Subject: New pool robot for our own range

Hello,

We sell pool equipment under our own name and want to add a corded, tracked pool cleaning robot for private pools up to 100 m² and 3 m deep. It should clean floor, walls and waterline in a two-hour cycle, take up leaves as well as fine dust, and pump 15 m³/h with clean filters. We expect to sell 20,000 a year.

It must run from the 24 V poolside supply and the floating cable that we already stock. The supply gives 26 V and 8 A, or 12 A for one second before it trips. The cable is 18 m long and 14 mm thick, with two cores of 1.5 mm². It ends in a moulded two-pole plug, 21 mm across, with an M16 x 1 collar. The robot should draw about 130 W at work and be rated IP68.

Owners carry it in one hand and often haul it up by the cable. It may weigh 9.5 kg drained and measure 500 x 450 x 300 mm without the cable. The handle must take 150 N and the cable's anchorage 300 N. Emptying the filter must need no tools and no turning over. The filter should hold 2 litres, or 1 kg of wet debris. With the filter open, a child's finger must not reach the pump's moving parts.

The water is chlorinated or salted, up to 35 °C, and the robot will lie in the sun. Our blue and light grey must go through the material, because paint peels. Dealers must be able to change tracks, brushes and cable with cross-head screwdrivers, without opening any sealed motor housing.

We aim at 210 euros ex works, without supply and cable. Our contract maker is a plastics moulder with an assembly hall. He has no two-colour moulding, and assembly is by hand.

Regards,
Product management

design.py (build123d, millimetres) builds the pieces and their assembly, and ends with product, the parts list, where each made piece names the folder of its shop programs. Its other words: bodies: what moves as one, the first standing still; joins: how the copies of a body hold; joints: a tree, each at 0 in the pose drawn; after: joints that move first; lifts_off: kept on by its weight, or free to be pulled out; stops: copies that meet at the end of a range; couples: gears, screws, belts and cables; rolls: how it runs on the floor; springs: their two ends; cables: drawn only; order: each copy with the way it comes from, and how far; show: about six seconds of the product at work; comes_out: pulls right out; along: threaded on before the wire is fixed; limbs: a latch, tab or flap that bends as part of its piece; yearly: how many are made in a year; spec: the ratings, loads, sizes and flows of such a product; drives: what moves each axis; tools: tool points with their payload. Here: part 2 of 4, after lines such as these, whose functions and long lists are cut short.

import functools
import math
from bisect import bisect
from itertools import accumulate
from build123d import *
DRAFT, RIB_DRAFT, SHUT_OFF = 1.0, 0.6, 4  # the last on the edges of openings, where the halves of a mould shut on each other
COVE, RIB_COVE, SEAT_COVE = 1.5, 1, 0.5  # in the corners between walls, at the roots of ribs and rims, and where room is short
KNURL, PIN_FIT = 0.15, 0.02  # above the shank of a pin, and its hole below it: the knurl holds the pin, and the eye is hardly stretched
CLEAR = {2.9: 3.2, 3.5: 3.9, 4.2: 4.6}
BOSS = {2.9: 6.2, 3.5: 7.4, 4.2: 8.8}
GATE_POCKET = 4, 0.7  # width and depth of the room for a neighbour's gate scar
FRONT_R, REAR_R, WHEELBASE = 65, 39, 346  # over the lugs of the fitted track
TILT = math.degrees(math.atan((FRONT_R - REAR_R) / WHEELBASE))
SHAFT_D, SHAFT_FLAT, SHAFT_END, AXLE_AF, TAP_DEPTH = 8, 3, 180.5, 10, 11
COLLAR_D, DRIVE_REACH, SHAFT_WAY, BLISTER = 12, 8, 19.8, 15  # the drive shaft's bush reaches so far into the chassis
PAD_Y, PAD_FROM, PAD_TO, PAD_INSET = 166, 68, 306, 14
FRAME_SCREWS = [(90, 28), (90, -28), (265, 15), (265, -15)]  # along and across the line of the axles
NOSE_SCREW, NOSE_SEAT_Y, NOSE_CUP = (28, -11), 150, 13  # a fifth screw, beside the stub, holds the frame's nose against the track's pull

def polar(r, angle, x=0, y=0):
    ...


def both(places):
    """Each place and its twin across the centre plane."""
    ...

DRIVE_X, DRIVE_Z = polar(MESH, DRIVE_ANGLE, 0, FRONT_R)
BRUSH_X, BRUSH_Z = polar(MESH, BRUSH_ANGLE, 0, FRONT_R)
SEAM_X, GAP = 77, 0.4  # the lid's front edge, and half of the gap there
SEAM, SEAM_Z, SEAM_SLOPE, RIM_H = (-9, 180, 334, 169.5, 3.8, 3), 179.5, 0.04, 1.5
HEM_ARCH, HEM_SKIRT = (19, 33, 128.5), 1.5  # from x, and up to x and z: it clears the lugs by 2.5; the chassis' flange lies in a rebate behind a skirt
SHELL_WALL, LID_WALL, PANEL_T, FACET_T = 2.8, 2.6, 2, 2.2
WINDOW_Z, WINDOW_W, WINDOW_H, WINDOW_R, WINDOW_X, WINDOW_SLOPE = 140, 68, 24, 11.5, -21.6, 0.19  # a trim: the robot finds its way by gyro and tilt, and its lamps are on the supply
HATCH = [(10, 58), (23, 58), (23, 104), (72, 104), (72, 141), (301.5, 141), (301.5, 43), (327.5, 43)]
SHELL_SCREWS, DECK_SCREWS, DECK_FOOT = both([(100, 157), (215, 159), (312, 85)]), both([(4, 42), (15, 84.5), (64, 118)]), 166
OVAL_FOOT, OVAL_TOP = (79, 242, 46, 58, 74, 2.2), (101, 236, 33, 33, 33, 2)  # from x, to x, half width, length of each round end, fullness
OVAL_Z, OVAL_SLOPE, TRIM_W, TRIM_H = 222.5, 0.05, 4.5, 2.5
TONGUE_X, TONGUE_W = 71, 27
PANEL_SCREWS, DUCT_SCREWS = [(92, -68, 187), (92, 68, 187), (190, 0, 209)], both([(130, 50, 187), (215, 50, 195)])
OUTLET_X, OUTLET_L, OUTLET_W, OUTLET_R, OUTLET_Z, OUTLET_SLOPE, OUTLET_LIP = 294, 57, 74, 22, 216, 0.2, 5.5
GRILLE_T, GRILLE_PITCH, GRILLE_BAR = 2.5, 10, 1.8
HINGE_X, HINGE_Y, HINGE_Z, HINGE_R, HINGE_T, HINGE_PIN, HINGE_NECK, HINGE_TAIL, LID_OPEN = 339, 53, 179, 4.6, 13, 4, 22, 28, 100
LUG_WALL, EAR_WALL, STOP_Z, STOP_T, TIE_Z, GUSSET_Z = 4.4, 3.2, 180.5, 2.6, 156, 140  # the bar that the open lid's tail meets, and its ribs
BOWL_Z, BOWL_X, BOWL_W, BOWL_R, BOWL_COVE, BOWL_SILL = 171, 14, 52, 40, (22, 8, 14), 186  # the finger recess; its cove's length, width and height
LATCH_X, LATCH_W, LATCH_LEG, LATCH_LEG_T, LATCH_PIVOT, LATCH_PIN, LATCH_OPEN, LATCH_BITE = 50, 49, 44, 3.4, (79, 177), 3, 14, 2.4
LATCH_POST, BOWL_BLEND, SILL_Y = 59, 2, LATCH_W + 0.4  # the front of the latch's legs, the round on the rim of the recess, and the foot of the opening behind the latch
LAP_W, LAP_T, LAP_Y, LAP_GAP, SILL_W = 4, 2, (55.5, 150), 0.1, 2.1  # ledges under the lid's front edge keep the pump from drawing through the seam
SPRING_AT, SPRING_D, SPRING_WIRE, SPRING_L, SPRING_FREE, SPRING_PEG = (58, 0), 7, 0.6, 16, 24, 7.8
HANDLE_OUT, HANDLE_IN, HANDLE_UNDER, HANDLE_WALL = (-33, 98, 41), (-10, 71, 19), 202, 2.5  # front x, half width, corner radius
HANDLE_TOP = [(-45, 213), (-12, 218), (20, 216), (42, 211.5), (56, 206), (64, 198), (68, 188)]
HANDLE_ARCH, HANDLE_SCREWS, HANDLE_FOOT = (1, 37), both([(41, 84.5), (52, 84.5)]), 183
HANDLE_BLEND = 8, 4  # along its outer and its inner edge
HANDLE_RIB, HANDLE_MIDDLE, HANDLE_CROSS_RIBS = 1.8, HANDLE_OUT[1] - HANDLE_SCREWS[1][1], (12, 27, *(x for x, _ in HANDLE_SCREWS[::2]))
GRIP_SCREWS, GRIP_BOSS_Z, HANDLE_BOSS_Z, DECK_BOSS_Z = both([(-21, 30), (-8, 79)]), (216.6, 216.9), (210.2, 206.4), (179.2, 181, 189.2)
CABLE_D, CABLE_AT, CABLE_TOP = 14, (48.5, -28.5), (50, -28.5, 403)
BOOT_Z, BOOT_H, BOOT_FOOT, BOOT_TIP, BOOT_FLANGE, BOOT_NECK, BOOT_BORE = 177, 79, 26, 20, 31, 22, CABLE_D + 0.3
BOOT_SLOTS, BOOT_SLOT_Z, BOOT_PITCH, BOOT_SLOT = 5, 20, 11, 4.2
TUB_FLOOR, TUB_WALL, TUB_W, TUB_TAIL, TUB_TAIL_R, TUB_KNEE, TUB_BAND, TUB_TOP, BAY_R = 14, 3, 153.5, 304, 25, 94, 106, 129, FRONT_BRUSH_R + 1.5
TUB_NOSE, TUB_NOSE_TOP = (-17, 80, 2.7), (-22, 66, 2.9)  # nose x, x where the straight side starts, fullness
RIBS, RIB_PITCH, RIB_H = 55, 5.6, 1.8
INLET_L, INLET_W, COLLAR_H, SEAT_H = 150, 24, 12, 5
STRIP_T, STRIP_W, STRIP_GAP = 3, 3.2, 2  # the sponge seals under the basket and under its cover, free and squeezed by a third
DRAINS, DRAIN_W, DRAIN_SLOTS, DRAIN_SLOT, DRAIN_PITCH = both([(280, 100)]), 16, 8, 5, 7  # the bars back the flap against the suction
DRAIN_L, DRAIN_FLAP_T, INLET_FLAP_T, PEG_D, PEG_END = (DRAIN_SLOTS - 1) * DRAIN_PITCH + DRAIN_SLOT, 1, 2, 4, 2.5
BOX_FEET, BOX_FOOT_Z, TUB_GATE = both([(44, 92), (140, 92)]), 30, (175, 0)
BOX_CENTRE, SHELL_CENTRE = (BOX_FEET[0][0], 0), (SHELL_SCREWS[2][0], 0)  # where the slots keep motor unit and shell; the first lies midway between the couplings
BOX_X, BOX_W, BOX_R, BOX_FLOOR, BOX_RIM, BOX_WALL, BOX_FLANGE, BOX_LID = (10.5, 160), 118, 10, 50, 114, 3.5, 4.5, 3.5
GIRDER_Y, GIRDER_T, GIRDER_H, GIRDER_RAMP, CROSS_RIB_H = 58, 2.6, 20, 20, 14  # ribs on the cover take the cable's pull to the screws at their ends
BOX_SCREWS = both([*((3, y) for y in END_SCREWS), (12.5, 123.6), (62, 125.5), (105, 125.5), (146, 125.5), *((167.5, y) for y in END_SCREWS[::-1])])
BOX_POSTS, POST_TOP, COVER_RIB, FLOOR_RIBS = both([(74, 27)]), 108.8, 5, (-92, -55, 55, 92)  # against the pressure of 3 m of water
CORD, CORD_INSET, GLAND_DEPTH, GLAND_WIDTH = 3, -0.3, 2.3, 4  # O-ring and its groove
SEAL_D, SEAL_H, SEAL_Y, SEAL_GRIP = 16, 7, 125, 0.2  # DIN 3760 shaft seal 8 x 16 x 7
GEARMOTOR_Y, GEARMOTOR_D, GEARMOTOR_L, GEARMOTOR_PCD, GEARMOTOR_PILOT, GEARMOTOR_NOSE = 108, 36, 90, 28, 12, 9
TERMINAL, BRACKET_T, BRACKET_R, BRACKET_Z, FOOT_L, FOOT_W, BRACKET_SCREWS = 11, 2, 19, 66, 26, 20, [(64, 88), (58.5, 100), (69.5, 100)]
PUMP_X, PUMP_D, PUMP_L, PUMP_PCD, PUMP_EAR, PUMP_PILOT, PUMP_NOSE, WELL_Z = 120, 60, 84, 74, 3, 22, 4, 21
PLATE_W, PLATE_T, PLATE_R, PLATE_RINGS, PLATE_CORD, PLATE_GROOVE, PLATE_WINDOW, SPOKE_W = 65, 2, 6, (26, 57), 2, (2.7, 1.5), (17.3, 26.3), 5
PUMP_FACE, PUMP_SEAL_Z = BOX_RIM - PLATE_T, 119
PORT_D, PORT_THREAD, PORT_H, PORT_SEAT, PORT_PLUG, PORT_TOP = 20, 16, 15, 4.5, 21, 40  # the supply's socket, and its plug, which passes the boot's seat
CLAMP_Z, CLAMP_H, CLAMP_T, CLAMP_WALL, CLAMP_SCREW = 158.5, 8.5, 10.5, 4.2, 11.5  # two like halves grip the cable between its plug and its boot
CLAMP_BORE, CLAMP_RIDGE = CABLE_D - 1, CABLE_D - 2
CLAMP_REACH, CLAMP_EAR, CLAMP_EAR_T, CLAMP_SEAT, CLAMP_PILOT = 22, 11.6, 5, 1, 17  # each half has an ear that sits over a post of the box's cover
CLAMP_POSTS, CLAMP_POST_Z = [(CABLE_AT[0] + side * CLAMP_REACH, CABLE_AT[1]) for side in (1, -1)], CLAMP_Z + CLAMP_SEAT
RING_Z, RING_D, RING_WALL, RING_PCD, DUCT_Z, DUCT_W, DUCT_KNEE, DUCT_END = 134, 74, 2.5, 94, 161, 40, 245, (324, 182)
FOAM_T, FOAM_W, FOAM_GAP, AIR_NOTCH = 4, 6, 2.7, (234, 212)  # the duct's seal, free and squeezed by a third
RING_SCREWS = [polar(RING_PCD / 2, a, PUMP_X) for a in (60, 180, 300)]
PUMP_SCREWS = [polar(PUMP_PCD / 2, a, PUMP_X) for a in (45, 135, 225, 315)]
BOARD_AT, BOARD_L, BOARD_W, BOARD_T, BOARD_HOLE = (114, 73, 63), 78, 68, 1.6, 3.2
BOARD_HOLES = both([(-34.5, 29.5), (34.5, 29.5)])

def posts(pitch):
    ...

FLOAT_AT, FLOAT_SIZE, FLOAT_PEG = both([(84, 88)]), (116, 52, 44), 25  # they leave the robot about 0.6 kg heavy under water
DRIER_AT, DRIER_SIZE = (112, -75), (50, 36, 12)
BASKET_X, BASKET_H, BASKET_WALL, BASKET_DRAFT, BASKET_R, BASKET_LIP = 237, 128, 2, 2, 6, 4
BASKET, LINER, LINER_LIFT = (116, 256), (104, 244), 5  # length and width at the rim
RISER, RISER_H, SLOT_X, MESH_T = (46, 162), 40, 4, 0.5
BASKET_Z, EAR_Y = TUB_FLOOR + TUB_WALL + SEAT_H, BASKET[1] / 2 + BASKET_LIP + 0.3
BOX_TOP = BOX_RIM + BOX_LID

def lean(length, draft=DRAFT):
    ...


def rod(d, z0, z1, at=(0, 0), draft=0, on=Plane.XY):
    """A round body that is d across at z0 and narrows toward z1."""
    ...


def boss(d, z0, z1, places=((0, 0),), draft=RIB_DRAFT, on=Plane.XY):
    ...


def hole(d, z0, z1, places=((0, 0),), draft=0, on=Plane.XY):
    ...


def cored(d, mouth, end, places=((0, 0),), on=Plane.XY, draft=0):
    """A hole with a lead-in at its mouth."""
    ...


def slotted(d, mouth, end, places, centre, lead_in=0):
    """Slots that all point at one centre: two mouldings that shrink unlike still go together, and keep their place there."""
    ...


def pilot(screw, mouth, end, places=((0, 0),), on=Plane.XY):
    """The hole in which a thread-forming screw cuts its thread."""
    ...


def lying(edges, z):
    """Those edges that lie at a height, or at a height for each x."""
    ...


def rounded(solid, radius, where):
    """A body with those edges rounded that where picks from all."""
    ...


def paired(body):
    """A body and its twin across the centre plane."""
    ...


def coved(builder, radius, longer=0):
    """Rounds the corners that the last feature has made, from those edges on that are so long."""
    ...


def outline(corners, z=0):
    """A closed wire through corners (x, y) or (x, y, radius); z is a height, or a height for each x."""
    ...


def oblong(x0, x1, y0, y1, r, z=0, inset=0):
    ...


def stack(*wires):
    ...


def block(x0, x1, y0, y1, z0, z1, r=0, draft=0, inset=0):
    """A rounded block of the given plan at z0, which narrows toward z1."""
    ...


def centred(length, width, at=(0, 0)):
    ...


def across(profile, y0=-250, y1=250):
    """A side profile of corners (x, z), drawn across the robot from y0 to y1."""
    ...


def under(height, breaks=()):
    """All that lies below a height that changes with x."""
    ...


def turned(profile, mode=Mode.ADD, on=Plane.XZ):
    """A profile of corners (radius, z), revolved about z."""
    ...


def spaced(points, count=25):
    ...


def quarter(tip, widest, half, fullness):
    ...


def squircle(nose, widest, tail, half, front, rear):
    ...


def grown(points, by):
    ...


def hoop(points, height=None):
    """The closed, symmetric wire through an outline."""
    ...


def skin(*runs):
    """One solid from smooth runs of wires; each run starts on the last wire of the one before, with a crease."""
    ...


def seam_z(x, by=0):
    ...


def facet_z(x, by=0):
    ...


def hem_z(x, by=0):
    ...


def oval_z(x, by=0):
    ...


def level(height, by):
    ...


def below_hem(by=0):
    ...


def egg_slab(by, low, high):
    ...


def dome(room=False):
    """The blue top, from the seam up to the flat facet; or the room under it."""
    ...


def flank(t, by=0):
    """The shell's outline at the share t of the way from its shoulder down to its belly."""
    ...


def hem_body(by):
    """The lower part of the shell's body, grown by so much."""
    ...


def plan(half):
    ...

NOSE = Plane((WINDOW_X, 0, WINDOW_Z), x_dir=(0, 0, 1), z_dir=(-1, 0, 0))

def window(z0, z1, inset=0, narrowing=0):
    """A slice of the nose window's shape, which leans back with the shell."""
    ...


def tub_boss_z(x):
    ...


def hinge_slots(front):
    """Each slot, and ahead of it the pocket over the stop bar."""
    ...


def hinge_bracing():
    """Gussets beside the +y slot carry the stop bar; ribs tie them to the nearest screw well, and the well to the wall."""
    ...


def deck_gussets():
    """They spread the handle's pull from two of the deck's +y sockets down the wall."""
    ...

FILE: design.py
def make_shell():
    top, rows = level(seam_z, -RIM_H), [hoop(flank(k / 6)) for k in range(7)]
    ceiling = hoop(grown(squircle(*SEAM), 1.2), level(seam_z, -RIM_H - SHELL_WALL))
    body = skin([hoop(grown(squircle(*SEAM), 0.8), top), rows[0]], rows)
    with BuildPart() as shell:
        add(body)
        room = skin([ceiling, *(hoop([(x, y, z - 0.5) for x, y, z in flank(k / 6, -SHELL_WALL - 0.1)]) for k in range(1, 7))])
        add(rounded(room, COVE, lambda edges: lying(edges, level(seam_z, -RIM_H - SHELL_WALL))), mode=Mode.SUBTRACT)
        add(below_hem(), mode=Mode.SUBTRACT)
        add(hem_body(-HEM_SKIRT) & below_hem(TUB_WALL), mode=Mode.SUBTRACT)  # the rebate that the screws draw down onto the chassis' flange
        add(stack(outline(plan(HATCH), DECK_FOOT), outline(plan(HATCH), 200)), mode=Mode.SUBTRACT)
        # screw wells down to the chassis, and sockets for the deck's bosses
        for x, y in SHELL_SCREWS[::2]:
            floor, twins = tub_boss_z(x), both([(x, y)])
            boss(15.6, top(x) - 1, floor - 3, twins, DRAFT)
            coved(shell, COVE)
            hole(11.2, top(x) + 1, floor + 2.5, twins, DRAFT)
            slotted(BOSS[4.2] + 0.2, floor - 3, floor, twins, SHELL_CENTRE, 0.4)
            slotted(CLEAR[4.2], floor, floor + 2.5, twins, SHELL_CENTRE)
        sockets = [rod(12.6, top(x) - 1, DECK_FOOT - 2.5, (x, y), DRAFT) for x, y in DECK_SCREWS[1::2]]
        add(paired(sockets[0]))
        for socket, rib in zip(sockets[1:], deck_gussets()):
            add(paired(socket.fuse(rib & Pos(1.2, -1.2, 0) * body)))
            coved(shell, RIB_COVE, 15)
        for x, y in DECK_SCREWS[::2]:
            hole(BOSS[3.5] + 0.1, DECK_FOOT, top(x) + 1, both([(x, y)]), -3)
        hole(CLEAR[3.5], DECK_FOOT - 2.5, DECK_FOOT, DECK_SCREWS)
        # hinge ears and their bracing
        for rib, radius in zip(hinge_bracing(), (RIB_COVE, SEAT_COVE, RIB_COVE)):
            add(paired(rib & Pos(-1.5, 0, -1) * body))
            coved(shell, radius, 25)
        x, z, r, reach, front = HINGE_X, HINGE_Z, HINGE_R, HINGE_T / 2 + 0.4 + EAR_WALL, HATCH[-2][0]
        ear = [(x - r, z - r), (x + r + 0.1, z - r), (x + r, z + r, r - 0.1), (x - 2, z + r), (x - r - 1, z + 8), (x - r - 3, z + 8)]
        add([across(ear) & block(x - 20, x + 20, y - reach, y + reach, z - r, z + 10, 0, RIB_DRAFT) for y in (-HINGE_Y, HINGE_Y)])
        add(hinge_slots(front - 1), mode=Mode.SUBTRACT)
        ways = [sorted((side * (HINGE_Y + reach - 0.1), side * 120)) for side in (-1, 1)]  # a step beside each ear lets its pin in
        add([block(x - 5, x + 20, *way, 190, z - 5, 0, DRAFT, -0.5) & body for way in ways])
        add([block(x - 2.6, x + 20, *way, z - 2.6, 200, 0, -DRAFT) for way in ways], mode=Mode.SUBTRACT)
        add([rod(HINGE_PIN - PIN_FIT, y - reach - 0.8, y + reach + 0.8, (x, z), on=Plane.XZ) for y in (-HINGE_Y, HINGE_Y)], mode=Mode.SUBTRACT)
        # seat and opening for the nose window
        add([NOSE.location * window(0, 6, -0.2), NOSE.location * window(-6, 1, 2.5)], mode=Mode.SUBTRACT)
        pocket = [oblong(-WINDOW_H / 2 - GATE_POCKET[1], 0, -GATE_POCKET[0] / 2, GATE_POCKET[0] / 2, 0, lambda u, z=z: z - WINDOW_SLOPE * u) for z in (0, 6)]
        add(NOSE.location * stack(*pocket), mode=Mode.SUBTRACT)  # for the gate on the window's lower edge
    return shell.part


def make_nose_window():
    with BuildPart() as pane:
        add([window(0, 1.3), window(1.3, 2.6, 0, 1.6), window(0, -5, 2.55, 0.1)])
        add(window(0, -5, 4.2, -0.1), mode=Mode.SUBTRACT)
    return pane.part


# ================================================================ deck, handle, latch and cable boot
def bowl(by):
    """The finger recess, grown by a wall."""
    def row(turn, rise=0):
        long, wide, high = BOWL_COVE
        into, z = 1 - math.sin(math.radians(turn)), BOWL_Z + high - (high + by) * math.cos(math.radians(turn)) + rise
        nose, half = BOWL_X - by + (long + by) * into - lean(rise, 4), BOWL_W + by - (wide + by) * into + lean(rise, 2)
        back, r = SEAM_X - GAP - PANEL_T - 0.3 + by - lean(200 - z), half - BOWL_W + BOWL_R - 8 * into
        return outline([(nose, -half, r), (back, -half, 1 + by), (back, half, 1 + by), (nose, half, r)], z)
    cove = [row(turn) for turn in range(5, 86, 16)]
    return skin(cove, [cove[-1], row(85, 16)])


def hanging_bosses(screw, places, foot, tops):
    """Pairs of screw bosses under a curved skin; each pair grows into it at its own height."""
    for at, top in zip(places[::2], tops):
        boss(BOSS[screw] - 0.2, foot, top, both([at]), -RIB_DRAFT)
        pilot(screw, foot, top - 1.4, both([at]))


def cups(length, places, floor, screw, top):
    """Sunk seats for the bosses of the piece above; the screws come from below."""
    x, y = (sum(p[k] for p in places) / len(places) for k in (0, 1))
    wide = BOSS[screw] + 0.3
    add(stack(oblong(*centred(length + wide + 4, wide + 4, (x, y)), wide / 2 + 1.9, floor - 2),
              oblong(*centred(length + wide + 4.6, wide + 4.6, (x, y)), wide / 2 + 2.2, level(facet_z, -PANEL_T - 0.5))))
    add(block(*centred(length + wide, wide, (x, y)), floor, top, wide / 2 - 0.1, -2), mode=Mode.SUBTRACT)
    hole(CLEAR[screw], floor - 2, floor, places)


@functools.cache
def top_skin():
    """Deck and lid as one blue skin, with the seat of the grey panels."""
    return dome().cut(dome(True)).cut(egg_slab(-0.4, -PANEL_T, 3))


def deck_beams():
    """Twin ribs under the +y foot of the handle take its leverage to the deck screws ahead of it and beside it."""
    (x0, y), (x1, y1), rear = DECK_SCREWS[3], DECK_SCREWS[5], SEAM_X - GAP - 4
    top, sill, widest = level(facet_z, -PANEL_T - 0.8), seam_z(x1, 0.5 - RIM_H), HANDLE_SCREWS[0][0] - 5

    def body(inset, start, end, draft):
        half = lambda less: [(start, 3.4 - inset - less), (widest, 6.1 - inset - less), (end, 6.1 - inset - less)]
        return stack(*(outline([(u, y + v) for u, v in half(less)] + [(u, y - v) for u, v in half(less)[::-1]], z) for z, less in ((top, 0), (DECK_FOOT, draft))))

    side = across([(x0 - 1, 200), (x0 - 1, sill - 1.6), (HATCH[2][0] + 0.5, sill - 1.6), (widest - 4, DECK_FOOT + 2), (x1 - 6, DECK_FOOT + 2), (rear + 1, sill + 2), (rear + 1, 200)])
    tie = block(x1 - 1.3, x1 + 1.3, y + 5, y1, 200, sill, 0, 0.5) & Pos(0, 0, 1) * dome(True).fuse(block(x1 - 5, x1 + 5, y, y1, 170, 182))
    return [body(0, x0, rear, 0.2).cut(body(2, x0 + 4, rear + 1, -0.2)) & side, tie]


def deck_lap():
    """The ledge under the +y half of the lid's front edge."""
    rear, (y0, y1) = SEAM_X - GAP, LAP_Y
    below = lambda x0, x1, lift: block(x0, x1, y0, y1, 170, 200) & Pos(0, 0, lift) * dome(True)
    return [below(x0, x1, lift).cut(Pos(0, 0, -LAP_GAP - LAP_T) * dome(True)) for x0, x1, lift in ((rear - 1.8, rear, 0.6), (rear, rear + LAP_W, -LAP_GAP))]


def make_deck():
    with BuildPart() as deck:
        add(top_skin())
        split(bisect_by=Plane.YZ.offset(SEAM_X - GAP), keep=Keep.BOTTOM)
        add(stack(*(outline([(BOWL_X - 3, -BOWL_W - 3, BOWL_R + 2), (90, -BOWL_W - 3), (90, BOWL_W + 3), (BOWL_X - 3, BOWL_W + 3, BOWL_R + 2)], z) for z in (170, 200))),
            mode=Mode.SUBTRACT)
        # screw bosses, the beams between them, and the ledges for the lid
        front, middle, outer = (rod(BOSS[3.5] - 0.2, DECK_FOOT, top, at, -RIB_DRAFT) for at, top in zip(DECK_SCREWS[1::2], DECK_BOSS_Z))
        hanger, ledge = deck_lap()
        for rib in (front, outer.fuse(*deck_beams())):
            add(paired(rib))
            coved(deck, RIB_COVE, 7)
        add(paired(hanger))
        coved(deck, RIB_COVE, 30)
        add(paired(ledge) + paired(middle))
        for side in (0, 1):
            cups(HANDLE_SCREWS[2][0] - HANDLE_SCREWS[0][0], HANDLE_SCREWS[side::2], HANDLE_FOOT, 3.5, 195)
        for at, top in zip(DECK_SCREWS[1::2], DECK_BOSS_Z):
            pilot(3.5, DECK_FOOT, top - 1.4, both([at]))
    return deck.part


FORK_END = LATCH_PIVOT[0] + 11.2


def make_deck_panel():
    x, z = LATCH_PIVOT
    with BuildPart() as panel:
        add(egg_slab(-0.7, -PANEL_T, 0))
        add(bowl(PANEL_T) & under(level(facet_z, -0.5)))
        coved(panel, SEAT_COVE)
        add(bowl(0), mode=Mode.SUBTRACT)
        fillet(max(panel.faces().filter_by(lambda f: f.normal_at().Z > 0.9), key=lambda f: f.area).inner_wires()[0].edges(), BOWL_BLEND)
        split(bisect_by=Plane.YZ.offset(SEAM_X - GAP), keep=Keep.BOTTOM)
        back = SEAM_X - GAP - PANEL_T - 0.7  # a cove at the foot of the recess's back wall
        add(across([(back - 3, BOWL_Z), (back, BOWL_Z, COVE), (back, BOWL_Z + 3), (back + 1, BOWL_Z + 3), (back + 1, BOWL_Z - 1), (back - 3, BOWL_Z - 1)], -LATCH_LEG, LATCH_LEG))
        add(block(SEAM_X - 6, SEAM_X + 1, -SILL_Y, SILL_Y, BOWL_SILL, 200, 0, -SHUT_OFF), mode=Mode.SUBTRACT)
        add(block(SEAM_X - 2, SEAM_X - GAP + SILL_W, -SILL_Y, SILL_Y, BOWL_SILL - LAP_T, BOWL_SILL))  # the lid's lip shuts on this sill
        coved(panel, RIB_COVE, SILL_Y)
        # a fork for each leg of the latch
        for y in (-LATCH_LEG, LATCH_LEG):
            add(block(SEAM_X - 2.4, FORK_END, y - 4.6, y + 4.6, BOWL_SILL, BOWL_Z - PANEL_T, 0, RIB_DRAFT))
            add(block(SEAM_X - 6, x + 9, y - LATCH_LEG_T / 2, y + LATCH_LEG_T / 2, BOWL_Z, BOWL_SILL, 0, -RIB_DRAFT, -0.1), mode=Mode.SUBTRACT)
        # the boot's seat, the spring's peg, which takes a hard push on the latch, and the holes for the latch's pin and the handle's bosses
        add(rod(BOOT_FLANGE + 2, BOOT_Z, BOWL_Z - 1, CABLE_AT, -3) & bowl(1))
        coved(panel, RIB_COVE, 30)
        add(rounded(rod(BOOT_FLANGE - 2, BOOT_Z - 2.5, BOWL_Z - PANEL_T - 1, CABLE_AT, -3), RIB_COVE, lambda edges: lying(edges, BOOT_Z - 2.5)), mode=Mode.SUBTRACT)
        hole(BOOT_NECK, BOOT_Z - 3, BOOT_Z, [CABLE_AT])
        boss(SPRING_D - 2 * SPRING_WIRE - 0.6, BOWL_Z, BOWL_Z + SPRING_PEG, [SPRING_AT], 3)
        hole(2.4, BOWL_Z - PANEL_T, BOWL_Z + 4, [SPRING_AT], 3)
        hole(LATCH_PIN - PIN_FIT, -60, 60, [(x, z)], on=Plane.XZ)
        hole(BOSS[3.5] + 1, 180, 200, HANDLE_SCREWS)
    return panel.part


def latch_leg(y0, y1):
    (x, z), floor, rear = LATCH_PIVOT, BOWL_Z, SEAM_X - GAP
    toe = math.radians(LATCH_OPEN)
    foot = z - (z - floor - 7 * math.sin(toe)) / math.cos(toe)
    side = [(x - 7, foot), (x - 1, floor + 0.7), (x + 3, floor), (x + 7, floor), (x + 7.1, z + 3, 2), (rear + 0.8, z + 7), (rear, facet_z(rear, -PANEL_T)), (rear - 1, facet_z(rear, -1)),
            (LATCH_POST, facet_z(LATCH_POST, -1)), (LATCH_POST + 0.3, z + 1.5), (LATCH_POST + 3, z + 1.5)]
    return across(side, y0 - 1, y1 + 1) & block(0, 100, y0, y1, 195, floor - 1, 0, RIB_DRAFT)


def make_latch():
    rear, half = SEAM_X - GAP, LATCH_W
    edge = [(rear, -half), (rear, -TONGUE_W - 1.2), (TONGUE_X - 0.8, -TONGUE_W + 7.6), (TONGUE_X - 0.8, TONGUE_W - 7.6), (rear, TONGUE_W + 1.2), (rear, half),
            (LATCH_X + 4, half, 13), (LATCH_X - 1, 0, 150), (LATCH_X + 4, -half, 13)]
    seat = BOWL_Z + SPRING_L
    with BuildPart() as latch:
        add(stack(outline(edge, level(facet_z, -PANEL_T)), outline(edge, facet_z)))
        add(block(*centred(BOOT_FOOT + 4.4, BOOT_FOOT + 0.6, (CABLE_AT[0] + 1.4, CABLE_AT[1])), 180, 200, BOOT_FOOT / 2), mode=Mode.SUBTRACT)
        add([latch_leg(y - LATCH_LEG_T / 2, y + LATCH_LEG_T / 2) for y in (-LATCH_LEG, LATCH_LEG)])
        add(block(*centred(1.8, 2 * LATCH_LEG, (TONGUE_X - 3.4, 0)), facet_z(TONGUE_X, -2), facet_z(TONGUE_X, -8), 0, DRAFT))
        coved(latch, RIB_COVE, LATCH_LEG)
        hole(LATCH_PIN + 0.2, -half, half, [LATCH_PIVOT], on=Plane.XZ)
        boss(SPRING_D + 1, facet_z(SPRING_AT[0], -1), seat, [SPRING_AT])
        coved(latch, RIB_COVE)
        boss(SPRING_D - 2 * SPRING_WIRE - 0.6, seat, seat - 2.5, [SPRING_AT], 5)
        hole(2.8, seat - 2.5, facet_z(SPRING_AT[0], -PANEL_T), [SPRING_AT], DRAFT)
    return latch.part


def make_latch_spring():
    with BuildPart() as spring:
        boss(SPRING_D, 0, SPRING_L, draft=0)
        hole(SPRING_D - 2 * SPRING_WIRE, 0, SPRING_L)
    return spring.part


def handle_plan(size, inset, z, end):
    """The U that one of the handle's sides follows, drawn in by inset."""
    x, half, r = size[0] + inset, size[1] - inset, size[2] - inset
    return outline([(x + 3, -half, r), (end, -half), (end, half), (x + 3, half, r), (x - 0.5, 0, 800 - inset)], z)


def handle_ring(inset, z0=184, z1=222, draft=4):
    rows = [(inset, z0), (inset + lean(z1 - z0, draft), z1)]
    return stack(*(handle_plan(HANDLE_OUT, by, z, 90) for by, z in rows)).cut(stack(*(handle_plan(HANDLE_IN, -by, z, 95) for by, z in rows)))


def handle_crown(drop):
    spots = [(x - drop * max(0, (x - 30) / 38), -120, z - drop) for x, z in HANDLE_TOP]
    floor = [spots[-1], (spots[-1][0], -120, 180), (spots[0][0], -120, 180), spots[0]]
    return Solid.extrude(Face(Wire([Edge.make_spline(spots), *(Edge.make_line(a, b) for a, b in zip(floor, floor[1:]))])), (0, 240, 0))


def handle_underside():
    a, b = HANDLE_ARCH
    return across([(-80, 140), (-80, HANDLE_UNDER), (a + 10, HANDLE_UNDER, 25), (b, facet_z(b)), (130, facet_z(130)), (130, 140)])


def handle_body(inset):
    """The handle's solid form, or with inset the room inside it."""
    body = handle_ring(inset) & handle_crown(inset * 1.1)
    crown = [e for e in body.edges() if e.bounding_box().max.Z > 202 and e.geom_type == GeomType.BSPLINE and e.length > 3 and e.bounding_box().size.Z < 0.9 * e.length]
    middle = handle_plan(HANDLE_OUT, HANDLE_MIDDLE, 210, 200)
    outer = [e for e in crown if not Face(middle).is_inside((e.center().X, e.center().Y, 210))]
    body = body.solid().fillet(HANDLE_BLEND[0] - inset, outer)
    return body.fillet(HANDLE_BLEND[1] - inset, [e for e in body.edges() if any(e.is_same(c) for c in crown if c not in outer)])


def handle_ribs():
    """A web along the middle of the channel runs through all the bosses, and cross ribs tie it to both walls of each leg."""
    rows = [(184, HANDLE_RIB / 2 - lean(30, 0.5)), (222, HANDLE_RIB / 2 + lean(8, 0.5))]
    outer, inner = (stack(*(handle_plan(HANDLE_OUT, HANDLE_MIDDLE + side * half, z, 92 + side) for z, half in rows)) for side in (-1, 1))
    cross = [stack(*(oblong(x - half, x + half, -120, 120, 0, z) for z, half in rows)) for x in HANDLE_CROSS_RIBS]
    return outer.cut(inner, block(-60, HANDLE_ARCH[0] + 0.5, -120, 120, 180, HANDLE_UNDER + 3.7, 0, DRAFT)).fuse(*cross)


def make_handle():
    with BuildPart() as handle:
        add(handle_body(0))
        add(handle_body(HANDLE_WALL).cut(handle_ribs()).solids(), mode=Mode.SUBTRACT)
        add(handle_underside(), mode=Mode.SUBTRACT)
        hanging_bosses(3.5, HANDLE_SCREWS, HANDLE_FOOT, HANDLE_BOSS_Z)
        hanging_bosses(2.9, GRIP_SCREWS, HANDLE_UNDER + 3.5, GRIP_BOSS_Z)
    return handle.part


def make_handle_grip():
    z = HANDLE_UNDER
    with BuildPart() as grip:
        add(handle_ring(HANDLE_WALL + 0.25) & block(-60, HANDLE_ARCH[0], -120, 120, z - 0.5, z + 1.5))
        boss(10.4, z + 1.5, z + 3.5, GRIP_SCREWS, 3)
        hole(6.6, z - 0.5, z + 1.7, GRIP_SCREWS, 3)
        hole(CLEAR[2.9], z, z + 3.5, GRIP_SCREWS)
    return grip.part


def make_cable_boot():
    neck, bore = BOOT_NECK / 2, BOOT_BORE / 2
    with BuildPart() as boot:
        turned([(bore + lean(BOOT_H + 7, 0.5), -7), (neck - 0.5, -7), (neck + 1.2, -3.5), (neck + 1.2, -2.5), (neck, -2.5), (neck, 0), (BOOT_FLANGE / 2, 0), (BOOT_FLANGE / 2, 3, 1), (BOOT_FOOT / 2, 3),
                (BOOT_TIP / 2, BOOT_H, 0.8), (bore, BOOT_H)], on=Plane.YZ)
        with BuildSketch(Plane.XZ):
            with Locations(*[(side * 11.5, BOOT_SLOT_Z + k * BOOT_PITCH) for k in range(BOOT_SLOTS) for side in (-1, 1)]):
                Rectangle(20, BOOT_SLOT)
        extrude(amount=BOOT_FOOT, both=True, mode=Mode.SUBTRACT)
    return boot.part


# ================================================================ lid
def oval(size, height, inset=0):
    x0, x1, half, front, rear, fullness = size
    return hoop(grown(spaced(quarter(x0, x0 + front, half, fullness) + quarter(x1, x1 - rear, half, fullness)[::-1], 33), -inset), height)


def outlet_z(x, by=0):
    return OUTLET_Z - OUTLET_SLOPE * (x - OUTLET_X) + by


def outlet(inset, by):
    return oblong(*centred(OUTLET_L, OUTLET_W, (OUTLET_X, 0)), OUTLET_R, level(outlet_z, by), inset)


def hinge_tail():
    """The tail's outline from its root to its heel; its front face lies under the stop bar when the lid stands open."""
    rise = STOP_Z - HINGE_Z
    spots = [(2 - HINGE_NECK, rise), (-HINGE_TAIL, rise), (-HINGE_TAIL, rise - 5.5)]
    return [polar(math.hypot(u, v), LID_OPEN + math.degrees(math.atan2(v, u)), HINGE_X, HINGE_Z) for u, v in spots]


def hinge_lug():
    """The +y knuckle and its tail, on two deep webs that run forward under the dome as ribs."""
    x, y, z, r, foot, half = HINGE_X, HINGE_Y, HINGE_Z, HINGE_R, STOP_Z + STOP_T + 0.6, HINGE_T / 2 + 0.2
    root, toe, heel = hinge_tail()
    web = [(x - 36, foot), (x - 18, foot, 9), (x - 14, z - 17, 10), (*root, 3)]
    knuckle = across([*web, toe, heel, (x + r, z - 2), (x + r, z + r, r - 0.1), (x - 4, z + r), (x - 6, 189), (x - 8.5, 190), (x - 36, 190)])
    hollow = across([(0, 140), (0, 230), (x - 12, 230), (x - 11, z + 8), (x - r, z), (x - 2, z - r + 0.3), (x + 0.6, z - r), root, toe, (toe[0], 140)])
    runs = [[(96, 197), *((u, top + 2) for u, _, top in DUCT_SCREWS[::2])], [(x - 100, 211.5)]]
    ribs = [across([(run[0][0], 222), *run, (x - 36, foot), (x - 36, 188), (x - 8.5, 188), (x - 8.5, 222)], y + a, y + b) for run, (a, b) in zip(runs, ((-9, 0), (0, 9)))]
    room = (Pos(0, 0, 1.2) * dome(True)).fuse(block(90, x - 20, y - 10, y + 10, 170, 190))
    lug = knuckle.fuse(*(rib & room for rib in ribs)) & block(80, x + 20, y - half, y + half, 222, z - 32, 0, 0.5)
    return lug.cut(hollow & block(0, x + 20, y - half + LUG_WALL, y + half - LUG_WALL, 222, z - 32, 0, -0.5))


def make_lid():
    front = SEAM_X + GAP
    with BuildPart() as lid:
        add(top_skin())
        split(bisect_by=Plane.YZ.offset(front), keep=Keep.TOP)
        # the lip under the latch; its lead-in swings the latch aside as a hand presses the lid shut
        tip = SEAM_X - GAP - LATCH_BITE
        add(across([(tip, facet_z(tip, -PANEL_T - 0.15)), (front + 1, facet_z(front + 1, -PANEL_T - 0.15)), (front + 1, facet_z(tip, -7.6)), (tip + 3, facet_z(tip, -7.6)),
                    (tip, facet_z(tip, -PANEL_T - 1.35))], 3 - LATCH_LEG, LATCH_LEG - 3))
        add(block(front, front + 1.8, -LAP_Y[0] + 1, LAP_Y[0] - 1, facet_z(front, -3), BOWL_SILL + LAP_GAP, 0, RIB_DRAFT))  # closes the opening behind the latch
        coved(lid, RIB_COVE, 100)
        # the outlet's bezel
        add(stack(outlet(-4.6, -18), outlet(-1.4, -2.8), outlet(1.4, 0)).cut(dome(True)))
        add(rounded(stack(outlet(-0.5, -20), outlet(2.6, -2.4)), SEAT_COVE, lambda edges: lying(edges, level(outlet_z, -2.4))), mode=Mode.SUBTRACT)
        add(stack(outlet(OUTLET_LIP + 0.5, -3), outlet(OUTLET_LIP - 1.4, 0.5)), mode=Mode.SUBTRACT)
        lug = hinge_lug()
        add(paired(lug))
        coved(lid, RIB_COVE, 60)
        hole(HINGE_PIN + 0.2, -70, 70, [(HINGE_X, HINGE_Z)], on=Plane.XZ)
        for x, y, floor in PANEL_SCREWS:
            cups(0, [(x, y)], floor, 2.9, 220)
        for x, y, foot in DUCT_SCREWS:
            boss(BOSS[3.5] - 0.2, foot, facet_z(x, -3.2), [(x, y)], -RIB_DRAFT)
            pilot(3.5, foot, facet_z(x, -4), [(x, y)])
    return lid.part


def make_lid_panel():
    front, seat = SEAM_X + GAP, level(oval_z, -TRIM_H)
    edge = [(front, -120), (front, -TONGUE_W), (TONGUE_X, -TONGUE_W + 8), (TONGUE_X, TONGUE_W - 8), (front, TONGUE_W), (front, 120), (260, 120), (260, -120)]
    with BuildPart() as panel:
        add(egg_slab(-0.7, -PANEL_T, 0) & stack(outline(edge, 170), outline(edge, 240)))
        add(stack(*(oval(OVAL_FOOT, level(facet_z, z), inset) for z, inset in ((-0.3, -3), (0.6, -0.2), (2.4, 1.8))), oval(OVAL_TOP, seat)))
        add(stack(oval(OVAL_TOP, seat, TRIM_W + 0.1), oval(OVAL_TOP, oval_z, TRIM_W + 0.2)))
        add(stack(oval(OVAL_FOOT, level(facet_z, -2.4), 2.6), oval(OVAL_TOP, level(oval_z, -TRIM_H - 1.8), 2.6)), mode=Mode.SUBTRACT)
        add(stack(oval(OVAL_TOP, level(oval_z, -TRIM_H - 2), TRIM_W + 2), oval(OVAL_TOP, level(oval_z, -2.1), TRIM_W + 2.2)), mode=Mode.SUBTRACT)
        for x, y, foot in PANEL_SCREWS:
            top = facet_z(x, -1) if y else oval_z(x, -1.2)
            boss(BOSS[2.9] - 0.2, foot, top, [(x, y)], -RIB_DRAFT)
            pilot(2.9, foot, top - 0.6, [(x, y)])
    return panel.part


def make_oval_trim():
    with BuildPart() as trim:
        add(stack(oval(OVAL_TOP, level(oval_z, -TRIM_H)), oval(OVAL_TOP, level(oval_z, -1.4), 0.3), oval(OVAL_TOP, level(oval_z, 0.2), 2.6)))
        add(stack(oval(OVAL_TOP, level(oval_z, -3), TRIM_W), oval(OVAL_TOP, level(oval_z, 1), TRIM_W - 0.1)), mode=Mode.SUBTRACT)
    return trim.part


def make_outlet_grille():
    stretch = math.hypot(1, OUTLET_SLOPE)
    with BuildPart() as grille:
        with BuildSketch() as face:
            RectangleRounded((OUTLET_L - 6.4) * stretch, OUTLET_W - 6.4, OUTLET_R - 2.6)
            with BuildSketch(mode=Mode.SUBTRACT):
                with HexLocations(GRILLE_PITCH / 2, 9, 9):
                    RegularPolygon((GRILLE_PITCH - GRILLE_BAR) / 2, 6, major_radius=False)
                RectangleRounded(OUTLET_L - 2 * OUTLET_LIP, OUTLET_W - 2 * OUTLET_LIP - 1, OUTLET_R - OUTLET_LIP, mode=Mode.INTERSECT)
        extrude(Face(face.face().outer_wire(), [w for w in face.face().inner_wires() if Face(w).area > 12]), -GRILLE_T, dir=(0, 0, 1))
    return grille.part

def duct_plan(inset, z):
    nose, tail = DUCT_W - inset, 21 - inset
    x0, x1 = PUMP_X - DUCT_W + inset, DUCT_END[0] - inset
    return outline([(x0, -nose, nose - 0.01), (x1, -nose, tail), (x1, nose, tail), (x0, nose, nose - 0.01)], z)


def duct_floor(x, by=0):
    return DUCT_Z + max(x - DUCT_KNEE, 0) * (DUCT_END[1] - DUCT_Z) / (DUCT_END[0] - DUCT_KNEE) + by


def make_duct():
    high = 62
    with BuildPart() as duct:
        add(stack(duct_plan(0, DUCT_Z), duct_plan(lean(high, 0.55), DUCT_Z + high)) & dome(True).moved(Pos(0, 0, -0.05)).fuse(block(70, 330, -50, 50, 150, 190)))
        add(under(duct_floor, [DUCT_KNEE]), mode=Mode.SUBTRACT)
        room = stack(duct_plan(2.9, DUCT_Z), duct_plan(2.9 - lean(high, 0.55), DUCT_Z + high)).cut(under(level(duct_floor, 2.5), [DUCT_KNEE]))
        add(rounded(room, COVE, lambda edges: [e for e in lying(edges, level(duct_floor, 2.5)) if abs(e.center().X - DUCT_KNEE) > 1]), mode=Mode.SUBTRACT)
        hole(2 * (DUCT_W - FOAM_W), DUCT_Z, DUCT_Z + 2.5, [(PUMP_X, 0)])
        # a notch at the top of each wall lets the air under the dome out, so that the robot sinks
        add(block(*centred(3, 2 * DUCT_W + 4, (AIR_NOTCH[0], 0)), AIR_NOTCH[1], DUCT_Z + high, 0, -3), mode=Mode.SUBTRACT)
        for x, y, top in DUCT_SCREWS:
            add(block(x - 8, x + 8, *sorted((y * 0.76, y * 1.16)), DUCT_Z, DUCT_Z + 2.5, 2))
            boss(13, DUCT_Z + 2.5, top, [(x, y)])
            fillet(lying(duct.edges(Select.LAST), DUCT_Z + 2.5), RIB_COVE)
            hole(8.8, DUCT_Z, top - 2.5, [(x, y)], RIB_DRAFT)
            hole(CLEAR[3.5], top - 2.5, top, [(x, y)])
    return duct.part


def sponge_ring(size, r):
    """A flat seal round a rounded opening."""
    with BuildPart() as seal:
        with BuildSketch():
            RectangleRounded(size[0] + 2 * STRIP_W, size[1] + 2 * STRIP_W, r + STRIP_W)
            RectangleRounded(*size, r, mode=Mode.SUBTRACT)
        extrude(amount=STRIP_T)
    return seal.part


INLET_SEAL = [side - 2 * BASKET_WALL + 0.4 for side in RISER], 4.5
COVER_SEAL = [side + 0.6 for side in BASKET], BASKET_R + lean(BASKET_H, BASKET_DRAFT) + 0.3


def make_inlet_seal():
    return sponge_ring(*INLET_SEAL)


def make_cover_seal():
    return sponge_ring(*COVER_SEAL)


def make_duct_seal():
    with BuildPart() as seal:
        with BuildSketch():
            Circle(DUCT_W)
            Circle(DUCT_W - FOAM_W, mode=Mode.SUBTRACT)
        extrude(amount=FOAM_T)
    return seal.part


# ================================================================ chassis
@functools.cache
def nose_curve():
    return Edge.make_spline(spaced(quarter(TUB_NOSE[0], TUB_NOSE[1], TUB_W - lean(TUB_TOP - TUB_KNEE), TUB_NOSE[2]), 15), [(0, 1, 0), (1, 0, 0)])


def nose_point(s, z, out=0):
    """The chassis' wall at s from the centre of the nose; above the knee it flares out to meet the shell."""
    curve, share = nose_curve(), abs(s) / nose_curve().length
    p, t = curve @ share, curve % share
    x0, x1, power = TUB_NOSE_TOP
    reach = 0
    while z > TUB_KNEE and (max(x1 - p.X + t.Y * reach, 0) / (x1 - x0)) ** power + ((p.Y + t.X * reach) / TUB_W) ** power < 1:
        reach += 0.01
    reach *= 0.8 if z < TUB_TOP else 1
    if z < TUB_KNEE:
        reach = -lean(TUB_KNEE - z) - 4 * min(1, 5 * (1 - share)) ** 2
    return p.X - t.Y * (reach + out), math.copysign(p.Y + t.X * (reach + out), s), z


def tub_section(z, inset=0, rib=None):
    end, half = nose_curve().length, TUB_W - lean(TUB_TOP - z) - inset
    tail, r = TUB_TAIL - lean(TUB_TOP - z) - inset, TUB_TAIL_R - inset
    thick = lambda s: -inset * (1 + 0.15 * (z > TUB_KNEE) * (1 - s / end))
    last = 0 if rib is None else RIBS * RIB_PITCH / 2
    bend = [nose_point(s, z, thick(s)) for s in (last + (end - last) * k / (5 if last else 14) for k in range(5 if last else 14))] + [(TUB_NOSE[1], half, z)]
    rear = [(TUB_NOSE[1], half, z), (tail - r, half, z), (*polar(r, 45, tail - r, half - r), z), (tail, half - r, z)]
    side = [Edge.make_spline(bend, parameters=list(range(len(bend)))) if last else Edge.make_spline(bend, [(0, 1, 0), (1, 0, 0)]), Edge.make_line(*rear[:2]),
            Edge.make_three_point_arc(*rear[1:])]
    edges = [*side, Edge.make_line(rear[3], (tail, r - half, z)), *(e.mirror(Plane.XZ) for e in side[::-1])]
    if last:
        teeth = [nose_point((k - RIBS // 2) * RIB_PITCH + ds, z, h) for k in range(RIBS) for ds, h in ((-1.6, 0), (-0.7, rib), (0.7, rib), (1.6, 0))]
        teeth = [nose_point(-last, z), *teeth, bend[0]]
        edges += [Edge.make_line(a, b) for a, b in zip(teeth, teeth[1:])]
    return Wire(edges)


def brush_bay(more):
    r = BAY_R + more
    foot, turn = (BRUSH_X + r, BRUSH_Z), polar(r, 55, BRUSH_X, BRUSH_Z)
    corner = (foot[0] - 0.3, BRUSH_Z + r * math.tan(math.radians(27.5)), r)
    return across([(foot[0] + 0.4, 0), corner, polar(70, 145, *turn), (-100, 110), (-100, 0)])


def frame_screw_places(screws=FRAME_SCREWS):
    """(x, z) of the screws that hold a side frame."""
    return [polar(v, 90 - TILT, *polar(u, -TILT, 0, FRONT_R)) for u, v in screws]


KEEL_AT, KEEL_ROOT, KEEL_DEPTH = frame_screw_places([NOSE_SCREW])[0], 128, 13  # under each blister, for the screw beside the stub


def keel():
    """The screw's boss, which hangs from the floor of the +y blister."""
    (x, z), half, top = KEEL_AT, BOSS[4.2] / 2, DRIVE_Z - BLISTER + 1
    flare = half + lean(top - z + half)
    return across([(x - flare, top), (x - half, z - half, half - 0.2), (x + half, z - half, half - 0.2), (x + flare, top)], KEEL_ROOT, NOSE_SEAT_Y)


def keel_trough():
    """Cores the keel out from above, and drains into the tub."""
    (x, z), half = KEEL_AT, BOSS[4.2] / 2 - 2.7
    return block(x - half, x + half, KEEL_ROOT, NOSE_SEAT_Y - TUB_WALL, z + BOSS[4.2] / 2, DRIVE_Z - BLISTER + TUB_WALL + 1, half - 0.2, -DRAFT)


def flap_pegs(at, length, width):
    return [(at[0] - width / 2 - 6, at[1] + k * length / 3) for k in (-1, 0, 1)]


def blisters(inset):
    """A flat wall for the way of each drive shaft, with room inside for its coupling."""
    x0, x1, y1, floor = DRIVE_X - BLISTER - 1, TUB_NOSE[1] - 4, TUB_W - 1.2, DRIVE_Z - BLISTER + inset
    return [block(x0, x1, *sorted((side * 118, side * y1)), TUB_TOP + 4, floor, 6, DRAFT, inset) for side in (-1, 1)]


def make_chassis():
    floor = TUB_FLOOR + TUB_WALL
    with BuildPart() as tub:
        add(stack(tub_section(TUB_FLOOR, rib=0.2), *(tub_section(z, rib=RIB_H) for z in (TUB_KNEE, TUB_BAND, TUB_TOP))) & below_hem())
        add(brush_bay(0), mode=Mode.SUBTRACT)
        add([blister & below_hem() for blister in blisters(0)] + paired(keel()))
        # the flange that closes the shell from below: it laps 1.1 under the step of the shell's rebate
        add(hem_body(-HEM_SKIRT - 0.3).cut(below_hem()) & below_hem(TUB_WALL))
        fillet([e for e in lying(tub.edges(), hem_z) if TUB_NOSE[1] < e.center().X < TUB_TAIL and abs(e.center().Y) < TUB_W and e.length < 2 * TUB_W], COVE)
        room = [Pos(0, 0, lift) * tub_section(z, TUB_WALL) for z, lift in ((TUB_FLOOR, 0), (TUB_KNEE, 1.5), (TUB_BAND, 1.5), (TUB_TOP, 0))]
        hold = stack(*room, room[-1].moved(Pos(0, 0, 4))).cut(brush_bay(TUB_WALL), under(lambda x: floor))
        add(rounded(hold, COVE, lambda edges: [e for e in edges if e.bounding_box().max.Z < TUB_KNEE and e.geom_type != GeomType.LINE] + lying(edges, floor)), mode=Mode.SUBTRACT)
        add(blisters(TUB_WALL) + paired(keel_trough()), mode=Mode.SUBTRACT)
        # bosses for the shell and the side frames, and ways for the drive shafts
        for x, y in SHELL_SCREWS[::2]:
            boss(BOSS[4.2] - 0.2, tub_boss_z(x), hem_z(x, 1.5), both([(x, y)]), -RIB_DRAFT)
            pilot(4.2, tub_boss_z(x), hem_z(x, 3), both([(x, y)]))
        for side in (-1, 1):
            boss(BOSS[4.2], side * PAD_Y, side * (TUB_W - 2.6), frame_screw_places(), -RIB_DRAFT, Plane.XZ)
            pilot(4.2, side * PAD_Y, side * (TUB_W - 6), frame_screw_places(), Plane.XZ)
            pilot(4.2, side * NOSE_SEAT_Y, side * (NOSE_SEAT_Y - KEEL_DEPTH), [KEEL_AT], Plane.XZ)
            hole(SHAFT_WAY, side * (TUB_W - 7), side * TUB_W, [(DRIVE_X, DRIVE_Z)], -DRAFT, Plane.XZ)
        # seats for the motor unit
        boss(17, floor, BOX_FOOT_Z + 2.5, BOX_FEET, 3)
        fillet(lying(tub.edges(Select.LAST), floor), COVE)
        hole(11.6, TUB_FLOOR, BOX_FOOT_Z - 3, BOX_FEET, 3)
        slotted(BOSS[4.2] + 0.3, BOX_FOOT_Z + 2.5, BOX_FOOT_Z, BOX_FEET, BOX_CENTRE, 0.4)
        slotted(CLEAR[4.2], BOX_FOOT_Z - 3, BOX_FOOT_Z, BOX_FEET, BOX_CENTRE)
        # the gate's pad
        boss(15, TUB_FLOOR, TUB_FLOOR - 3, [TUB_GATE], 20)
        hole(9, floor, TUB_FLOOR + 0.5, [TUB_GATE], 20)
        # inlet collar, rests for the basket, and drains with pegs for their flaps
        mouth = centred(RISER[0] - 2 * BASKET_WALL - 0.6, RISER[1] - 2 * BASKET_WALL - 0.6, (BASKET_X, 0))
        add(block(*mouth, floor, floor + COLLAR_H, 4, BASKET_DRAFT))
        add(block(*mouth, floor, BASKET_Z - STRIP_GAP, 4, BASKET_DRAFT, -STRIP_W - 1))  # the seal's ledge
        add(block(*mouth, TUB_FLOOR, floor + COLLAR_H, 4, BASKET_DRAFT, 2.4), mode=Mode.SUBTRACT)
        add(block(*mouth, TUB_FLOOR, floor, 4, 30, -2), mode=Mode.SUBTRACT)
        add([block(*centred(64, 2.4, at), floor, BASKET_Z, 0, 2) for at in both([(BASKET_X - 10, 112), (BASKET_X - 10, 90)])])
        fillet(lying(tub.edges(Select.LAST), floor), RIB_COVE)
        slots = [(x, y + DRAIN_PITCH * (k - (DRAIN_SLOTS - 1) / 2)) for x, y in DRAINS for k in range(DRAIN_SLOTS)]
        add([block(*centred(DRAIN_W, DRAIN_SLOT, at), TUB_FLOOR, floor, 1.5) for at in slots], mode=Mode.SUBTRACT)
        boss(PEG_D, TUB_FLOOR, TUB_FLOOR - DRAIN_FLAP_T - PEG_END, [peg for at in DRAINS for peg in flap_pegs(at, DRAIN_L, DRAIN_W)], 0)
    return tub.part


def flap(length, width, thickness):
    """A soft check flap over a slot, hung on three pegs along one edge."""
    with BuildPart() as leaf:
        with BuildSketch():
            with Locations((-4, 0)):
                RectangleRounded(width + 16, length + 8, 3)
            with Locations(*flap_pegs((0, 0), length, width)):
                Circle(PEG_D / 2 - 0.2, mode=Mode.SUBTRACT)
        extrude(amount=thickness)
    return leaf.part


def make_drain_flap():
    return flap(DRAIN_L, DRAIN_W, DRAIN_FLAP_T)


def make_inlet_flap():
    return flap(INLET_L, INLET_W, INLET_FLAP_T)


# ================================================================ sealed motor unit
def box_plan(z, inset):
    return oblong(*BOX_X, -BOX_W, BOX_W, BOX_R, z, inset)


def box_body(inset, z0, z1=BOX_RIM):
    nose = [(0, 40), (0, 79 + inset * 1.65), (31 + inset * 1.26, 40)]
    return stack(box_plan(z0, inset + lean(BOX_RIM - z0)), box_plan(z1, inset)).cut(across(nose))


def lobed_flange(z0, z1):
    rim = box_plan(0, -5)
    with BuildSketch(Plane.XY.offset(z0)) as flange:
        add(Face(rim))
        with Locations(*BOX_SCREWS):
            Circle(5)
        fillet([v for v in flange.vertices() if rim.distance_to((v.X, v.Y)) < 0.01 and any(abs(math.dist((v.X, v.Y), p) - 5) < 0.01 for p in BOX_SCREWS)], 3)
    extrude(flange.sketch, z1 - z0, taper=DRAFT)


def on_board(at):
    return BOARD_AT[0] + at[0], BOARD_AT[1] + at[1]


def make_motor_box():
    floor, well = BOX_FLOOR + BOX_WALL, [(PUMP_X, 0)]
    with BuildPart() as box:
        add(box_body(0, BOX_FLOOR))
        lobed_flange(BOX_RIM, BOX_RIM - BOX_FLANGE)
        fillet(min((f for f in box.faces() if len(lying(f.edges(), BOX_RIM - BOX_FLANGE)) == len(f.edges())), key=lambda f: f.area).inner_wires()[0].edges(), COVE)
        boss(PUMP_D + 12, BOX_FLOOR, WELL_Z, well, DRAFT)
        for side in (-1, 1):
            boss(SEAL_D + 7.4, side * (BOX_W - 2), side * SEAL_Y, [(DRIVE_X, DRIVE_Z)], DRAFT, Plane.XZ)
        add([block(BOX_FEET[0][0], BOX_X[1] - 8, y - 1.4, y + 1.4, BOX_FLOOR, BOX_FLOOR - 12, 0, DRAFT) for y in FLOOR_RIBS])
        fillet([e for w in max(box.faces().filter_by(Plane.XY).filter_by_position(Axis.Z, BOX_FLOOR, BOX_FLOOR), key=lambda f: f.area).inner_wires() for e in w.edges()], RIB_COVE)
        add(rounded(box_body(BOX_WALL, floor), COVE, lambda edges: [e for e in edges if e.bounding_box().max.Z < BOX_RIM - 1]), mode=Mode.SUBTRACT)
        add([block(*centred(*size, at), floor, POST_TOP, 0, 0.5) for at in BOX_POSTS for size in ((11, 3), (3, 11))])
        hole(PUMP_D + 5.4, floor, WELL_Z + BOX_WALL, well, DRAFT)
        fillet(lying(box.edges(), WELL_Z + BOX_WALL), COVE)
        groove = [block(*BOX_X, -BOX_W, BOX_W, BOX_RIM - GLAND_DEPTH, BOX_RIM, BOX_R, inset=CORD_INSET + k * GLAND_WIDTH / 2) for k in (-1, 1)]
        add(groove[0].cut(groove[1]), mode=Mode.SUBTRACT)
        for side in (-1, 1):
            cored(SEAL_D - SEAL_GRIP, side * SEAL_Y, side * (SEAL_Y - SEAL_H), [(DRIVE_X, DRIVE_Z)], Plane.XZ)
            hole(GEARMOTOR_PILOT + 0.08, side * SEAL_Y, side * (BOX_W - 6), [(DRIVE_X, DRIVE_Z)], on=Plane.XZ)  # centres the gearmotor on the seal
        boss(BOSS[3.5], BOX_RIM - BOX_FLANGE, BOX_RIM - 11, BOX_SCREWS)
        pilot(3.5, BOX_RIM, BOX_RIM - 11, BOX_SCREWS)
        boss(BOSS[4.2], BOX_FOOT_Z, BOX_FLOOR, BOX_FEET, -RIB_DRAFT)
        pilot(4.2, BOX_FOOT_Z, BOX_FLOOR - 0.5, BOX_FEET)
        for places, screw, top in ((both(BRACKET_SCREWS), 3.5, BRACKET_Z), ([on_board(p) for p in BOARD_HOLES], 2.9, BOARD_AT[2])):
            boss(BOSS[screw], floor, top, places)
            pilot(screw, top, floor, places)
        pocket = centred(DRIER_SIZE[0] - 1.6, DRIER_SIZE[1] - 1.6, DRIER_AT)
        add(block(*pocket, floor, floor + DRIER_SIZE[2], 3, DRAFT, -2.2).cut(block(*pocket, floor, floor + DRIER_SIZE[2], 3, -DRAFT)))
    return box.part


def cover_girders():
    """Two deep ribs run from rim to rim beside the floats, and a cross rib through each post of the cable clamp joins them."""
    front, rear, top = BOX_X[0] - 3, BOX_X[1] + 3, BOX_TOP + GIRDER_H
    side = across([(front, BOX_TOP), (rear, BOX_TOP), (rear - 2 * GIRDER_RAMP, top), (front + GIRDER_RAMP, top)])
    girder = side & block(front - 1, rear + 1, GIRDER_Y - GIRDER_T / 2, GIRDER_Y + GIRDER_T / 2, BOX_TOP, top, 0, RIB_DRAFT)
    return paired(girder) + [block(*centred(GIRDER_T, 2 * GIRDER_Y, (x, 0)), BOX_TOP, BOX_TOP + CROSS_RIB_H, 0, RIB_DRAFT) for x, _ in CLAMP_POSTS]


def make_box_cover():
    centre = [(PUMP_X, 0)]
    with BuildPart() as cover:
        lobed_flange(BOX_RIM, BOX_TOP)
        hole(CLEAR[3.5], BOX_RIM, BOX_TOP, BOX_SCREWS, -DRAFT)
        # a lip finds the box, and ribs carry the water's pressure to the rim and the posts
        lip = [block(*BOX_X, -BOX_W, BOX_W, BOX_RIM, BOX_RIM - 5, BOX_R, k * 3, BOX_WALL + 1.4 - k * 1.1) for k in (1, -1)]
        add(lip[0].cut(lip[1]))
        add([block(*centred(BOX_X[1] - BOX_X[0] - 10, 2.4, (sum(BOX_X) / 2, y)), BOX_RIM, BOX_RIM - COVER_RIB, 0, 3) for y in (-85, -55, 55, 85)])
        add(block(*centred(2.4, 2 * BOX_W - 10, (BOX_POSTS[0][0], 0)), BOX_RIM, BOX_RIM - COVER_RIB, 0, 3))
        # windows bare the cooling plate between its two O-rings; four ribbed spokes carry the hub
        near, far = PLATE_WINDOW
        spokes = [Pos(PUMP_X, 0) * Rot(0, 0, turn) for turn in (45, 135, 225, 315)]
        ring = rod(2 * far, BOX_RIM, BOX_TOP, *centre, -DRAFT).cut(rod(2 * near, BOX_RIM, BOX_TOP, *centre, DRAFT))
        add(ring.cut(*(spoke * block(0, PUMP_PCD, -SPOKE_W / 2, SPOKE_W / 2, BOX_RIM, BOX_TOP, 0, DRAFT) for spoke in spokes)).solids(), mode=Mode.SUBTRACT)
        add([spoke * block(SEAL_D / 2 + 1, PUMP_PCD / 2 - 2, -1.3, 1.3, BOX_TOP, BOX_TOP + 5.5, 0, DRAFT) for spoke in spokes])
        wide, deep = PLATE_GROOVE
        for bore in PLATE_RINGS:
            add(rod(bore + PLATE_CORD + wide, BOX_RIM, BOX_RIM + deep, *centre).cut(rod(bore + PLATE_CORD - wide, BOX_RIM, BOX_RIM + deep, *centre)), mode=Mode.SUBTRACT)
        boss(BOSS[3.5] + 0.3, BOX_TOP, BOX_RIM + 12, PUMP_SCREWS)
        pilot(3.5, BOX_RIM, BOX_RIM + 9.5, PUMP_SCREWS)
        boss(PUMP_PILOT + 6, BOX_TOP, PUMP_SEAL_Z + 0.5, centre, 30)
        boss(SEAL_D + 7.4, BOX_TOP, PUMP_SEAL_Z + SEAL_H, centre, DRAFT)
        cored(PUMP_PILOT + 0.1, BOX_RIM, PUMP_FACE + PUMP_NOSE + 0.4, centre)  # centres the motor on the seal
        cored(SEAL_D - SEAL_GRIP, PUMP_SEAL_Z + SEAL_H, PUMP_SEAL_Z, centre)
        hole(SHAFT_D + 1, BOX_RIM, PUMP_SEAL_Z, centre)
        boss(BOSS[3.5] + 0.3, BOX_TOP, RING_Z, RING_SCREWS)
        vane = block(RING_D / 2 + 3, RING_D / 2 + 10, -1.1, 1.1, BOX_TOP, RING_Z - 0.3, 0, DRAFT)  # a ring of vanes keeps fingers from the impeller
        add([Pos(PUMP_X, 0) * Rot(0, 0, turn) * vane for turn in range(0, 360, 15) if turn % 120 != 60])
        hole(PORT_D + 0.3, BOX_RIM, BOX_TOP, [CABLE_AT], -DRAFT)  # M20 panel socket
        # the posts of the cable clamp, cored from inside, stand on ribs that keep the cover flat on its gasket
        boss(BOSS[3.5], CLAMP_POST_Z, BOX_TOP, CLAMP_POSTS, -RIB_DRAFT)
        add(cover_girders())
        hole(4.4, BOX_RIM, CLAMP_POST_Z - CLAMP_PILOT - BOX_LID, CLAMP_POSTS, RIB_DRAFT)
        pilot(3.5, CLAMP_POST_Z, CLAMP_POST_Z - CLAMP_PILOT, CLAMP_POSTS)
        pilot(3.5, RING_Z, BOX_TOP, RING_SCREWS)
        pegs = [(x + k * FLOAT_PEG, y) for x, y in FLOAT_AT for k in (-1, 1)]
        boss(9, BOX_TOP, BOX_TOP + 22, pegs)
        hole(5.4, BOX_TOP + 22, BOX_TOP, pegs, RIB_DRAFT)
    return cover.part


def make_cable_clamp():
    """One half, with the cable along y and the joint face on z = 0. Its bore squeezes the jacket, and a ridge bites into it."""
    half, bore, ear, bosses = CLAMP_H / 2, CLAMP_BORE / 2, [(CLAMP_REACH, 0)], posts(2 * CLAMP_SCREW)
    with BuildPart() as clamp:
        add(rod(CLAMP_BORE + 2 * CLAMP_WALL, -half, half, on=Plane.XZ) & block(*centred(2 * CLAMP_REACH, CLAMP_H), 0, 2 * CLAMP_T, 0, DRAFT, 0.1))
        boss(CLAMP_H, 0, CLAMP_T, bosses, DRAFT)
        arm = across([(CLAMP_SCREW, 0), (CLAMP_REACH, 0), polar(CLAMP_EAR / 2 - 0.5, 70, CLAMP_REACH), (CLAMP_SCREW, CLAMP_T - 1)])
        add(arm & block(0, 2 * CLAMP_REACH, -half, CLAMP_EAR_T - half, 0, CLAMP_T, 0, DRAFT, 0.2))
        boss(CLAMP_EAR, half, half - CLAMP_EAR_T, ear, 0, Plane.XZ)
        revolve(Face(outline([(0, -half), (bore + 0.5, -half), (bore, 0.5 - half), (bore, -1.5), (CLAMP_RIDGE / 2, -0.5), (CLAMP_RIDGE / 2, 0.5), (bore, 1.5), (bore, half - 0.5),
                              (bore + 0.5, half), (0, half)])), Axis.Y, mode=Mode.SUBTRACT)
        hole(CLEAR[3.5], 0, CLAMP_T, bosses[:1], -RIB_DRAFT)
        pilot(3.5, 0, CLAMP_T, bosses[1:])
        cored(BOSS[3.5] + 0.4, half, half - CLAMP_SEAT, ear, Plane.XZ)
        hole(CLEAR[3.5], half, -half, ear, on=Plane.XZ)
    return clamp.part


def make_cooling_plate():
    with BuildPart() as plate:
        with BuildSketch():
            RectangleRounded(PLATE_W, PLATE_W, PLATE_R)
            Circle(PUMP_PILOT / 2 + 0.15, mode=Mode.SUBTRACT)
            with PolarLocations(PUMP_PCD / 2, 4, 45):
                Circle(CLEAR[3.5] / 2, mode=Mode.SUBTRACT)
        extrude(amount=PLATE_T)
    return plate.part


def plate_ring(bore):
    with BuildPart() as ring:
        Torus((bore + PLATE_CORD) / 2, PLATE_CORD / 2)
    return ring.part


def make_inner_ring():
    return plate_ring(PLATE_RINGS[0])


def make_outer_ring():
    return plate_ring(PLATE_RINGS[1])


def make_box_gasket():
    path = box_plan(0, CORD_INSET)
    with BuildPart() as ring:
        with BuildSketch(Plane(path @ 0, z_dir=path % 0)):
            Circle(CORD / 2)
        sweep(path=path)
    return ring.part


FOOT_X, FOOT_DROP = BRACKET_SCREWS[0][0] - DRIVE_X, BRACKET_Z - DRIVE_Z
